**Background**

Power companies with overhead distribution lines up to 33 kV need to join or tap bare stranded aluminium conductors where the joint carries no line tension, such as at jumpers and branches. Their crews want one parallel groove clamp for the whole range of conductors, instead of a van full of sizes. It is fitted at height, in gloves, with the line dead.

**Goals**

- Join any pairing of IEC 61089 round stranded conductors from 25 to 240 mm², which are 6.3 to 20.3 mm across.
- Carry 600 A continuously without running hotter than the conductor, and 22 kA for one second.
- Hold the largest conductor against a pull of 4 kN along its length.
- Go onto a main conductor that is not cut, with no part coming off in the fitter's hands.
- Tighten with the crew's one 17 mm spanner, 250 mm long, at a hand force of 130 N at most.
- Open again for cleaning and refit with the same parts.

**Constraints**

- At most 105 mm long along the conductors, to suit short jumpers.
- At most 550 g, as it hangs on the line.
- Outdoors in all weathers, from -30 to +80 °C.
- To pass the tests of IEC 61284.
- 100,000 a year. This is mid-priced line hardware bought in bulk: cost matters a great deal, but not at the price of a joint that fails.
- The maker is a line hardware firm with machining, welding, presswork and assembly in house, and the trade's usual suppliers of castings, extrusions, forgings, mouldings, fasteners, heat treatment and coatings.

**Design reasoning**

### What the brief comes down to

The hard requirement is "any pairing". A 240 mm² main beside a 25 mm² tap differs by 20.3 - 6.3 = 14 mm in diameter, and both must be gripped fully. The small tap will also flatten under load, so I allow 2 mm for that.

The spanner sets the clamping force. At 29 N m the hand force is 29 / 0.25 = 116 N. A 17 mm head suits an M10 bolt, which then pulls about 29 / (0.2 × 0.010) = 14.5 kN. Friction spreads that from 12 to 18 kN. I check grip at 12 and strength at 18.

### Following two unequal conductors

| Option | Result |
|---|---|
| Rigid cap, round bolt holes | An 11 mm hole through a 16 mm cap lets it tilt about 3.5°. The worst pair needs over 20°. |
| A separate cap for each conductor | No tilt, but each needs its own row of bolts: six to tighten, and more mass. |
| One cap that rocks, with slots for the bolts | One row of bolts. Needs a seat that keeps the bolt heads square. **Chosen.** |

The grooves sit 16.5 mm either side of the bolts. The largest conductor then clears a bolt by 16.5 - 10.15 - 5 = 1.35 mm.

At that spacing the cap meets the worst pair at 24.5°. I let it go to 29°, which follows another 2.4 mm of flattening.

### A seat that stays square

The cap's back is an arch of 24 mm radius. A curved steel strip lies on it, with the washers and bolt heads on top. The cap slides under the strip while the strip stays square to the bolts. The arch's centre is only 3.8 mm from the level of the groove axes, so the groove over the thicker conductor moves sideways by less than 0.5 mm as the cap tilts.

The strip also bridges the slots. At the cap's back these are 12.6 mm wide, so an 18.1 mm washer alone would catch only 2.7 mm each side, on a curved surface.

The slots measure 21 x 11 mm at their throat. Their ends fan out at 29°, so at full tilt the slot end lies along the bolt and stops the cap. The cap's groove then clears the body's outer edge by about 0.5 mm.

### How many bolts

Each conductor carries half the total bolt force and is gripped on two faces. On greased strands I count on a friction of only 0.15:

- two bolts: 2 × 0.15 × 12 = 3.6 kN, too little;
- three bolts: 2 × 0.15 × 18 = 5.4 kN;
- four at the same 30 mm pitch would take the length to about 121 mm, past the limit.

So there are three. Cross teeth, 0.5 mm deep at 1.5 mm pitch, break the oxide and should raise the grip.

### One spanner, so the threads are in the body

Nuts underneath would need a second spanner or pockets to hold them. I tap the body instead, and the conductors stop it from turning.

Aluminium wants about 1.5 diameters of thread. The bar is 13.5 mm thick and the plain entry of each hole takes 7.6 mm of that, so a 9.5 mm rib underneath brings the thread to 15.4 mm. At 18 kN the shear is 18,000 / (π × 10 × 15.4) = 37 MPa on a full cylinder, and perhaps 55 MPa on real threads.

The rib is needed for bending too. With 27 kN on each conductor at a 16.5 mm lever, the body sees about 100 MPa on the bolt line. The bar alone would see about 260 MPa, past the 240 MPa yield.

The cap carries the same moment through about 53 mm of metal left beside the slots. At 16 mm thick that is 27,000 × 16.5 / (53 × 16² / 6) = 197 MPa. At 14 mm it would be 257 MPa.

### Getting onto an uncut main

The cap's lips keep the strands in, but the main has to pass them sideways. Backing the bolts off 13.2 mm lets the washers spring open by 2.2 mm and the cap lift 11 mm. The mouth is then 22.2 mm for a 20.3 mm conductor, which leaves 1.9 mm for washers and forgings that come out thick.

If the bolts could be unscrewed much further, cap, strip and bolts could fall on someone below. So a 4 mm spring pin through each tip meets the underside of the body at that point. This takes 85 mm bolts: at 65 mm the tips would draw up into the thread as the clamp opens, and at 80 mm the pin's hole would be 0.3 mm from the end.

### Materials and processes

The jaws match the aluminium conductors, which avoids corrosion between unlike metals at the contact. They weigh about 275 g together; in steel they would be about 800 g.

| Piece | Material | Process | What it asks of the shape |
|---|---|---|---|
| Body | aluminium 6061-T6 | forged, heat treated, drilled and tapped from the land in one jig, tumbled | 5° draft, round corners, blunt teeth |
| Cap | aluminium 6061-T6 | forged with teeth, lips and slots, trimmed, heat treated, tumbled | lips that stop at 80° so the die draws; 3° on ends and slot sides |
| Pressure strip | structural steel S355 | cropped from slit coil, curved and coined, pierced, tumbled, galvanised | hollow radius of 24.1 mm, 0.1 over the arch for the zinc; a coined flat for the washers |
| Bolt, 3 | steel 8.8, zinc flake | bought, DIN 933 M10 x 85, drilled for the pin before coating | standard length |
| Spring washer, 3 | spring steel, zinc coated | bought, DIN 127 B M10 | standard size |
| Stop pin, 3 | spring steel, zinc coated | bought, ISO 8752 4 x 16 | standard size |

Sawn extrusion is the rival for the jaws. But each jaw has 58 cross vees in each of two grooves, and the cap has three fanned slots. All of that would have to be cut, 100,000 times a year. Forging forms it in the die. The jaws stay bare, because anodising would insulate the grooves.

### Assembly

1. Set the body grooves up and lay the cap on it, teeth down.
2. Add the strip, hollow face down, then the washers.
3. Run the three bolts in until their tips stand well below the body, drive a pin through each from the side, and back the bolts off to the pins, leaving the cap free to rock.
4. On the line: brush and grease, hook the clamp over the main, add the tap, and tighten the bolts in turn.

### Check against the brief

| Target | Verdict |
|---|---|
| Any pair, 6.3 to 20.3 mm | Reach met: worst pair at 24.5° of 29°; lands 3.1 mm apart on two of the smallest. Strength not met on the worst pair: 267 MPa in the cap, past the 240 MPa yield |
| 600 A, no hotter than the conductor | To be tested. The body's section under a groove is about 9 × 90 = 810 mm², or 0.74 A/mm² if it carried everything |
| 22 kA for 1 s | To be tested. 27 A/mm² in that section, against 92 in the conductor |
| 4 kN without slip | To be tested; 5.4 kN worked at low friction and low preload, but only 3.2 kN at -30 °C if the strands give nothing back |
| Uncut main, nothing comes off | Uncut main met: it passes with 1.9 mm to spare at the mouth. Lifting the cap in gloves is still to be tried. Nothing comes off: not met under a hard pull, as the pins shear at some 22 N m of the spanner's 29 |
| One spanner, 130 N | Met: 116 N |
| Opens and refits | To be tested: nothing is destroyed in opening, but wear of the threads and teeth must be checked |
| 105 mm long | Met: 91.4 mm over the flash seam |
| 550 g | Met as drawn: about 500 g. The raised cap, stronger stops and any new springs or thicker strip aren't sized yet, and must together stay within the other 50 g |
| All weathers, -30 to +80 °C, IEC 61284 | To be tested, also for corrosion of the coated bolts in their bare aluminium threads |
| Cost | Not costed: forgings and bought parts must be priced at 100,000 a year before the dies are ordered |

### Weak spots

The model doesn't have two needed changes yet: it still has the cap without its raised back, and stop pins that the spanner can shear.

- **Cap on the largest and smallest pair.** The wall at the crease behind the groove is about 7.4 mm under the teeth. I estimate up to 215 MPa there at 14.5 kN a bolt. At 18 kN that is 215 × 18 / 14.5 = 267 MPa, past yield, and the root of the land's step yields sooner. The cap's whole back must be raised until both places stay below yield, before the dies are cut. The stress at the step's root, with the cap tilted, has to be worked out first, as it sets by how much. The bolts have length for 3 mm more. Filling the crease alone would foul the strip as the cap rocks. This pair goes first in the tests.
- **Cold.** At -30 °C the aluminium shrinks about 0.02 mm more than the bolts, which are stretched only about 0.06 mm. With rigid strands that would cost each bolt 4.8 kN, and from 12 kN leave a grip of 3.2 kN, short of the 4 kN. The strands give some of that back. How much must be worked out, and if it's too little, springs that still give at full preload must replace the washers. Then slip must be tested cold. At +80 °C the bolts' load rises instead, and the raised cap and the strip must be sized for that too.
- **Spring washers.** They are flat at full preload, so they only follow up once most of it is gone. Joints still need inspection and retightening.
- **Stop pins.** They shear at about 11 kN, which a bolt reaches at some 22 N m, less than it is tightened with. A slack bolt turns freely, so the fitter feels the stop, and a bolt whose pin has broken is still 16 turns from release. A stop that holds a bolt's full 18 kN must replace the pins, and be tested against a hard pull on the spanner.
- **Strip at its holes.** Only about 4 mm of steel stands beside each hole, and I expect local yield at the rims. How far it spreads at 18 kN must be worked out, and the strip made thicker if it reaches across the steel.

design.py (build123d, millimetres) builds the pieces and their assembly, and ends with product, the parts list, where each made piece names the folder of its shop programs. Its other words: bodies: what moves as one, the first standing still; joints: a tree, each at 0 in the pose drawn; after: joints that move first; holds_by: the pair that keeps a setting, or hand, or load; stops: copies that meet at the end of a range; followers: pushed along until they touch; order: each copy with the way it comes from, and how far; show: about six seconds of the product at work; stands: false if it is held, hung or bolted down; comes_out: pulls right out; prop: only held or worked on; yearly: how many are made in a year; spec: the ratings, loads, sizes and flows of such a product; turn: leaves its place by turning; tools: tool points with their payload.

FILE: design.py
"""Three-bolt aluminium parallel groove clamp for bare conductors of 25 to 240 mm2, tightened on two of the largest."""
from math import cos, degrees, radians, sin, tan

from build123d import *


# Bolts DIN 933 M10 x 85: each pulls 12 to 18 kN at 29 N m
BOLTS, BOLT_PITCH = 3, 30
BOLT_D, BOLT_L, THREAD_PITCH, BOLT_POINT = 10, 85, 1.5, 0.8
HEAD_AF, HEAD_H, HEAD_CHAMFER = 17, 6.4, 30
BEARING_D, BEARING_H = 15.6, 0.5
BOLT_Y = [(i - (BOLTS - 1) / 2) * BOLT_PITCH for i in range(BOLTS)]

# Spring washers DIN 127 B, pressed flat from their free height
WASHER_ID, WASHER_OD, WASHER_T, WASHER_FREE = 10.2, 18.1, 2.2, 4.4
SPLIT_W, SPLIT_SLANT = 0.8, 30

# Spring pins ISO 8752 through the bolts' tips, which keep the bolts in the body
PIN_D, PIN_L, PIN_WALL, PIN_SLIT = 4, 16, 0.8, 0.8

# Both jaws: the grooves run along y, and seat IEC 61089 conductors 6.3 to 20.3 across
JAW_L, GROOVE_X = 91, 16.5
TEETH, TOOTH_PITCH = 58, 1.5
TOOTH_DEPTH = 0.5
DRAFT, EDGE_R = 5, 0.8
SEAM_W, SEAM_H = 1.6, 0.2  # what trimming leaves of the flash

# Body, which nests between the cap's lips: z = 0 is its land
BODY_W, BODY_T, BODY_CORNER_R, BODY_HEEL_R, BODY_PARTING = 42, 13.5, 3.5, 2.5, -7.5
BODY_GROOVE_R, BODY_GROOVE_DEPTH = 10.5, 4
ENTRY_D, ENTRY_DEPTH, MOUTH_D, DRILL_POINT = 12, 7, 14, 118
RIB_W, RIB_H, RIB_R = 21, 9.5, 3  # rib underneath, for 1.5 d of thread
BODY_H = BODY_T + RIB_H
THREAD_TOP = -ENTRY_DEPTH - (ENTRY_D - BOLT_D) / 2 / tan(radians(DRILL_POINT / 2))

# Cap, teeth up: z = 0 is its sunk land
CAP_LAND_W, CAP_STEP_SLOPE, CAP_STEP_R, CAP_DRAFT = 21, 30, 0.9, 3
CAP_GROOVE_R, CAP_GROOVE_FLOOR = 11, 0.8
LIP_R, LIP_ANGLE = 1.4, 80
CAP_T = 16
ARCH_R, ARCH_ANGLE = 24, 49  # the strip's seat; rocking about its centre keeps the groove over the thicker conductor
CREASE_R, SHOULDER_SLOPE, SHOULDER_R = 3, 20, 12  # full shoulders over the grooves
SLOT_L, SLOT_W, SLOT_RIM, SLOT_RIM_SLOPE = 21, 11, 0.6, 20
ROCK = 29  # degrees: 240 and 25 mm2 are met at 24.5, and the tap may bed 2.4 more; the slots' ends fan out as far
CAP_GROOVE_Z = CAP_GROOVE_FLOOR + CAP_GROOVE_R
LIP_X = GROOVE_X + (CAP_GROOVE_R + LIP_R) * sin(radians(LIP_ANGLE))
LIP_Z = CAP_GROOVE_Z - (CAP_GROOVE_R + LIP_R) * cos(radians(LIP_ANGLE))
LIP_PARTING = LIP_Z - SEAM_W / 2

# Pressure strip of 3/16 in steel, which bridges the slots: z = 0 is the crown of its hollow face
STRIP_L, STRIP_W, STRIP_T, STRIP_HOLE_D = 89, 19, 4.76, 11  # the width is that of the flat blank
STRIP_SEAT = 4.2  # height of the flat that is coined on its back for the washers
STRIP_R = ARCH_R + 0.1  # the arch's radius, with room for the zinc
STRIP_ANGLE = degrees(STRIP_W / (STRIP_R + STRIP_T / 2))

# Line conductors, not supplied
CONDUCTOR_D, CONDUCTOR_L, STRAND_D, OUTER_STRANDS, LAY = 20.3, 110, 2.9, 18, 260  # 240 mm2 in 37 strands

# Heights when tightened, from the bolts' tips
HEAD_Z = BOLT_L
WASHER_Z = HEAD_Z - WASHER_T
STRIP_Z = WASHER_Z - STRIP_SEAT
CAP_Z = STRIP_Z - CAP_T
CONDUCTOR_Z = CAP_Z - CAP_GROOVE_FLOOR - CONDUCTOR_D / 2
BODY_Z = CONDUCTOR_Z - CONDUCTOR_D / 2 + BODY_GROOVE_DEPTH

# Travel from there
LIFT = 11  # of the cap, until the largest conductor passes the lip sideways with 1.9 to spare
BACK_OFF = LIFT + WASHER_FREE - WASHER_T  # of the bolts for that lift, with the washers sprung open; the stop pins then meet the body
DROP = CAP_Z - BODY_Z  # of the empty cap, until the lands meet
PIN_Z = BODY_Z - BODY_H - BACK_OFF - PIN_D / 2  # height of the stop pins when tightened


def tooth_gaps(groove_r, axis_z):
    """The right-angled vees between the cross teeth of both grooves."""
    vee = 1.2 * TOOTH_DEPTH
    with BuildPart() as ring:
        with BuildSketch(), Locations((groove_r + TOOTH_DEPTH - vee, 0)):
            RegularPolygon(vee, 4)
        revolve(axis=Axis.Y, revolution_arc=180)
    return [Pos(0, 0, axis_z) * place * ring.part for place in GridLocations(2 * GROOVE_X, TOOTH_PITCH, 2, TEETH)]


def body_forging():
    groove_z = BODY_GROOVE_R - BODY_GROOVE_DEPTH
    with BuildPart() as body:
        # Bar, drafted both ways from the parting line
        with BuildSketch(Plane.XY.offset(BODY_PARTING)) as outline:
            RectangleRounded(BODY_W, JAW_L, BODY_CORNER_R)
        extrude(amount=-BODY_PARTING, taper=DRAFT)
        extrude(outline.sketch, amount=-BODY_T - BODY_PARTING, taper=DRAFT)
        fillet(body.edges().group_by(Axis.Z)[0], BODY_HEEL_R)
        # Central rib
        with BuildSketch(-Plane.XY.offset(-BODY_T)):
            SlotCenterToCenter(BOLT_Y[-1] - BOLT_Y[0], RIB_W, rotation=90)
        extrude(amount=RIB_H, taper=DRAFT)
        fillet(body.edges().group_by(Axis.Z)[0], RIB_R)
        underside = body.faces().filter_by(Plane.XY).sort_by(Axis.Z)[1]
        fillet(underside.inner_wires()[0].edges(), RIB_R)
        # Grooves, rounded rim and teeth
        with Locations((-GROOVE_X, 0, groove_z), (GROOVE_X, 0, groove_z)):
            Cylinder(BODY_GROOVE_R, 2 * JAW_L, rotation=(90, 0, 0), mode=Mode.SUBTRACT)
        top = [e for e in body.edges() if e.bounding_box().min.Z > BODY_PARTING + EDGE_R]
        fillet([e for e in top if abs(e.center().X) > GROOVE_X or abs(e.center().Y) > BOLT_Y[-1]], EDGE_R)
        add(tooth_gaps(BODY_GROOVE_R, groove_z), mode=Mode.SUBTRACT)
        # Flash seam all round
        with BuildSketch(Plane.XY.offset(BODY_PARTING)):
            RectangleRounded(BODY_W + 2 * SEAM_H, JAW_L + 2 * SEAM_H, BODY_CORNER_R + SEAM_H)
        extrude(amount=SEAM_W / 2, both=True)
    return body.part


def make_body():
    # Chamfered mouth, smooth entry, and ISO 261 M10 thread below it
    with BuildPart() as hole:
        with BuildSketch(Plane.XZ):
            Polygon((0, 0), (0, -BODY_H), (BOLT_D / 2, -BODY_H), (BOLT_D / 2, THREAD_TOP),
                    (ENTRY_D / 2, -ENTRY_DEPTH), (ENTRY_D / 2, (ENTRY_D - MOUTH_D) / 2), (MOUTH_D / 2, 0), align=None)
        revolve(axis=Axis.Z)
    with BuildPart() as body:
        add(body_forging())
        with GridLocations(0, BOLT_PITCH, 1, BOLTS):
            add(hole.part, mode=Mode.SUBTRACT)
    return body.part


def make_cap():
    # A slot: narrowest just under the land, with a bevelled rim
    with BuildPart() as slot:
        with BuildSketch(Plane.XY.offset(-SLOT_RIM)) as throat:
            SlotOverall(SLOT_L, SLOT_W)
        with BuildSketch(Plane.XY.offset(-SLOT_RIM - CAP_T)):
            SlotOverall(SLOT_L + 2 * CAP_T * tan(radians(ROCK)), SLOT_W + 2 * CAP_T * tan(radians(CAP_DRAFT)))
        loft(ruled=True)
        extrude(throat.sketch, amount=5 * SLOT_RIM, taper=-SLOT_RIM_SLOPE)
    with BuildPart() as cap:
        # Half the section: arch, crease, shoulder, lip, groove, step and land
        with BuildSketch(Plane.XZ) as section:
            with BuildLine():
                arch = CenterArc((0, ARCH_R - CAP_T), ARCH_R, -90, ARCH_ANGLE)
                lip = CenterArc((LIP_X, LIP_Z), LIP_R, -DRAFT, DRAFT + 90 + LIP_ANGLE)
                side = PolarLine(lip @ 0, ARCH_R, -90 - DRAFT, mode=Mode.PRIVATE)
                crease = JernArc(arch @ 1, arch % 1, CREASE_R, SHOULDER_SLOPE - ARCH_ANGLE)
                shoulder = IntersectingLine(crease @ 1, crease % 1, side)
                Line(shoulder @ 1, lip @ 0)
                groove = CenterArc((GROOVE_X, CAP_GROOVE_Z), CAP_GROOVE_R, 180, 90, mode=Mode.PRIVATE)
                step = IntersectingLine((CAP_LAND_W / 2, 0), (tan(radians(CAP_STEP_SLOPE)), 1), groove)
                RadiusArc(lip @ 1, step @ 1, CAP_GROOVE_R)
                Polyline(step @ 0, (0, 0), arch @ 0)
            make_face()
            fillet(section.vertices().sort_by_distance(shoulder @ 1)[0], SHOULDER_R)
            fillet(section.vertices().sort_by_distance(step @ 0.5)[:2], CAP_STEP_R)
            mirror(about=Plane.YZ)
        extrude(amount=JAW_L, both=True)
        # Drafted, rounded ends, and teeth
        for turn in (0, 180):
            split(bisect_by=Plane(Rot(0, 0, turn) * Location((0, JAW_L / 2, LIP_Z), (90 - CAP_DRAFT, 0, 0))))
        ends = cap.faces().sort_by(Axis.Y)
        fillet(ends[0].edges() + ends[-1].edges(), EDGE_R)
        add(tooth_gaps(CAP_GROOVE_R, CAP_GROOVE_Z), mode=Mode.SUBTRACT)
        # Flash seam along each lip
        with Locations((0, 0, LIP_PARTING)), GridLocations(2 * (LIP_X + LIP_R), 0, 2, 1):
            Box(2 * SEAM_H, JAW_L - 3 * EDGE_R, SEAM_W)
        # Cross slots, which let the cap rock on unequal conductors
        with GridLocations(0, BOLT_PITCH, 1, BOLTS):
            add(slot.part, mode=Mode.SUBTRACT)
    return cap.part


def make_pressure_strip():
    with BuildPart() as strip:
        arch_axis = Axis((0, 0, -STRIP_R), (0, 1, 0))
        with BuildSketch(Plane.YZ, mode=Mode.PRIVATE) as section:
            Rectangle(STRIP_L, STRIP_T, align=(Align.CENTER, Align.MIN))
        revolve(section.sketch.rotate(arch_axis, -STRIP_ANGLE / 2), arch_axis, STRIP_ANGLE)
        split(bisect_by=Plane.XY.offset(STRIP_SEAT), keep=Keep.BOTTOM)
        with GridLocations(0, BOLT_PITCH, 1, BOLTS):
            Hole(STRIP_HOLE_D / 2)
    return strip.part


def make_bolt():
    upward = (Align.CENTER, Align.CENTER, Align.MIN)
    with BuildPart() as bolt:
        with BuildSketch(Plane.XY.offset(BEARING_H)):
            RegularPolygon(HEAD_AF / 2, 6, major_radius=False)
        extrude(amount=HEAD_H - BEARING_H)
        Cone(BEARING_D / 2 + HEAD_H / tan(radians(HEAD_CHAMFER)), BEARING_D / 2, HEAD_H, align=upward, mode=Mode.INTERSECT)
        Cylinder(BEARING_D / 2, BEARING_H, align=upward)
        Cylinder(BOLT_D / 2, BOLT_L, align=(Align.CENTER, Align.CENTER, Align.MAX))
        chamfer(bolt.edges().sort_by(Axis.Z)[0], BOLT_POINT)
        # Hole for the stop pin
        with Locations((0, 0, PIN_Z - HEAD_Z)):
            Cylinder(PIN_D / 2, 2 * BOLT_D, rotation=(0, 90, 0), mode=Mode.SUBTRACT)
    return bolt.part


def make_spring_washer():
    with BuildPart() as washer:
        with BuildSketch():
            Circle(WASHER_OD / 2)
            Circle(WASHER_ID / 2, mode=Mode.SUBTRACT)
        extrude(amount=WASHER_T)
        with Locations(Location((-WASHER_OD / 2, 0, WASHER_T / 2), (SPLIT_SLANT, 0, 0))):
            Box(WASHER_OD, SPLIT_W, 4 * WASHER_T, mode=Mode.SUBTRACT)
    return washer.part


def make_stop_pin():
    with BuildPart() as pin:
        with BuildSketch(Plane.YZ):
            Circle(PIN_D / 2)
            Circle(PIN_D / 2 - PIN_WALL, mode=Mode.SUBTRACT)
            with Locations((0, -PIN_D / 2)):
                Rectangle(PIN_SLIT, PIN_D, mode=Mode.SUBTRACT)
        extrude(amount=PIN_L / 2, both=True)
    return pin.part


def make_conductor():
    layer_r = (CONDUCTOR_D - STRAND_D) / 2
    end = Plane.XZ.offset(CONDUCTOR_L / 2)
    with BuildPart() as conductor:
        with BuildSketch(end) as section:
            Circle(layer_r + STRAND_D / 5)  # inner strands as one core
            with PolarLocations(layer_r, OUTER_STRANDS):
                Circle(STRAND_D / 2)
        add(Solid.extrude_linear_with_rotation(section.sketch.face(), end.origin, (0, CONDUCTOR_L, 0), 360 * CONDUCTOR_L / LAY))
    return conductor.part


if __name__ == "__main__":
    bolt, washer, pin, conductor = make_bolt(), make_spring_washer(), make_stop_pin(), make_conductor()
    assembly = Compound(children=[
        Location((0, 0, BODY_Z)) * make_body(),  # Body-1
        Location((0, 0, CAP_Z), (0, 180, 0)) * make_cap(),  # Cap-1
        Location((0, 0, STRIP_Z)) * make_pressure_strip(),  # Pressure strip-1
        *[Location((0, y, WASHER_Z)) * washer for y in BOLT_Y],  # Spring washer
        *[Location((0, y, HEAD_Z)) * bolt for y in BOLT_Y],  # Bolt
        *[Location((0, y, PIN_Z)) * pin for y in BOLT_Y],  # Stop pin
        *[Location((x, 0, CONDUCTOR_Z)) * conductor for x in (GROOVE_X, -GROOVE_X)],  # Conductor
    ])

NUMBERS = range(1, BOLTS + 1)
WASHERS = [f"Spring washer-{n}" for n in NUMBERS]
LINES = [("main", GROOVE_X, "Conductor-1"), ("tap", -GROOVE_X, "Conductor-2")]
TURN = 360 / THREAD_PITCH  # degrees of a bolt for 1 mm
SLACKENED = {f"bolt {n}": BACK_OFF * TURN for n in NUMBERS}
EMPTY = {"main": CONDUCTOR_L, "tap": CONDUCTOR_L}
UP, ALONG = [0, 0, 1], [0, 1, 0]

product = {
    "name": "Three-bolt aluminium parallel groove clamp, 25 to 240 mm2",
    "yearly": 100000,
    "pieces": {
        # The jaws stay bare, to conduct; the fitter greases their grooves
        "Body": {"folder": "body", "material": "aluminium 6061-T6", "finish": "aluminium"},
        "Cap": {"folder": "cap", "material": "aluminium 6061-T6", "finish": "aluminium"},
        "Pressure strip": {"folder": "strip", "material": "structural steel S355", "finish": "zinc steel"},
        "Bolt": {"bought": "hexagon bolt DIN 933 M10x85, class 8.8, 4 mm hole through the tip, zinc flake", "material": "zinc steel", "finish": "zinc steel", "grams": 55,
                 "threads": [{"male": True, "d": BOLT_D, "pitch": THREAD_PITCH, "from": [0, 0, 0], "to": [0, 0, -BOLT_L]}]},
        "Spring washer": {"bought": "spring lock washer M10, DIN 127 B, 10.2 x 18.1 x 2.2", "material": "zinc steel", "finish": "zinc steel", "grams": 2.6},
        "Stop pin": {"bought": "slotted spring pin ISO 8752, 4 x 16, zinc coated", "material": "zinc steel", "finish": "zinc steel", "grams": 1},
        "Conductor": {"bought": "stranded aluminium conductor 240 mm2", "material": "aluminium 1350", "finish": "aluminium", "grams": 74, "prop": True},
    },
    "bodies": {
        "body": ["Body-1"],
        "cap": ["Cap-1"],
        "strip": ["Pressure strip-1", *WASHERS],  # once slackened, the washers spring open and lie loose on the strip
        **{f"bolt {n}": [f"Bolt-{n}", f"Stop pin-{n}"] for n in NUMBERS},
        **{line: [copy] for line, x, copy in LINES},
    },
    "joints": [
        *[{"name": f"bolt {n}", "type": "screw", "on": "body", "moves": f"bolt {n}", "at": [0, y, BODY_Z], "axis": UP, "pitch": THREAD_PITCH,
           "range": [-DROP * TURN, BACK_OFF * TURN], "after": {**EMPTY, "jaw.slide": -DROP}} for n, y in zip(NUMBERS, BOLT_Y)],
        # Slackened, the cap is lifted by hand, as far as the captive bolts let it
        {"name": "jaw", "type": "turn-slide", "on": "body", "moves": "cap", "at": [0, 0, STRIP_Z - ARCH_R], "axis": UP, "about": ALONG,
         "range": {"slide": [-DROP, BACK_OFF], "turn": [-ROCK, ROCK]}, "after": {**SLACKENED, **EMPTY}, "holds_by": ["Pressure strip-1", "Cap-1"]},
        {"name": "strip", "type": "slide", "on": "body", "moves": "strip", "at": [0, 0, STRIP_Z], "axis": UP,
         "range": [-DROP, BACK_OFF], "after": {**SLACKENED, **EMPTY}},
        *[{"name": line, "type": "slide", "on": "body", "moves": line, "at": [x, 0, CONDUCTOR_Z], "axis": ALONG,
           "range": [0, CONDUCTOR_L], "after": SLACKENED, "comes_out": True, "holds_by": ["Cap-1", copy]} for line, x, copy in LINES],
    ],
    "followers": [{"joint": "strip", "between": ["Pressure strip-1", "Cap-1"], "toward": -1}],
    "stops": [
        {"joint": "jaw.slide", "at": -DROP, "between": ["Cap-1", "Body-1"]},
        {"joint": "strip", "at": BACK_OFF, "between": ["Spring washer-2", "Bolt-2"]},
        *[{"joint": "jaw.turn", "at": at, "between": ["Cap-1", "Bolt-2"]} for at in (-ROCK, ROCK)],
        *[{"joint": f"bolt {n}", "at": -DROP * TURN, "between": [f"Bolt-{n}", f"Spring washer-{n}"]} for n in NUMBERS],
        *[{"joint": f"bolt {n}", "at": BACK_OFF * TURN, "between": [f"Stop pin-{n}", "Body-1"]} for n in NUMBERS],
    ],
    "order": [
        {"put": ["Body-1"]},
        {"put": ["Cap-1"], "from": UP, "travel": 45},
        {"put": ["Pressure strip-1"], "from": UP, "travel": 55},
        {"put": WASHERS, "from": UP, "travel": 65},
        {"put": [f"Bolt-{n}" for n in NUMBERS], "from": UP, "travel": 100},
        {"put": [f"Stop pin-{n}" for n in NUMBERS], "from": [1, 0, 0], "travel": 40},
        # On the line, with the bolts slack; they are tightened afterwards
        {"put": ["Conductor-1", "Conductor-2"], "from": ALONG, "travel": CONDUCTOR_L},
    ],
    "show": [
        {"move": SLACKENED, "seconds": 1.2},
        {"move": {"jaw.slide": LIFT}, "seconds": 0.5},
        {"move": EMPTY, "seconds": 0.7},
        {"move": {"jaw.turn": ROCK}, "seconds": 0.4},
        {"move": {"jaw.turn": -ROCK}, "seconds": 0.7},
        {"move": {"jaw.turn": 0}, "seconds": 0.4},
        {"move": dict.fromkeys(EMPTY, 0), "seconds": 0.7},
        {"move": {"jaw.slide": 0}, "seconds": 0.5},
        {"move": dict.fromkeys(SLACKENED, 0), "seconds": 1.2},
    ],
    "stands": False,  # it hangs on the main conductor
    "spec": {
        "mates": [["Body-1", "M10"], ["Body-1", "conductor 25 to 240 mm2"], ["Cap-1", "conductor 25 to 240 mm2"]],
        "swap": {"pull": [-1, 0, 0], "grip": "Body-1", "release": "bolt 2", "live": False, "tools": True},  # all three bolts release it
        "volts": 33000, "amps": 600, "hz": 50, "ka": 22, "watts_lost": 4, "cooling": "AN", "ip": 0, "grams": 500,
        # Rated torque, and a slip load of a tenth of the conductor's breaking load
        "loads": [*[{"joint": f"bolt {n}", "newton_metres": 29} for n in NUMBERS], {"on": "Conductor-2", "newtons": 4000, "way": ALONG}],
    },
}
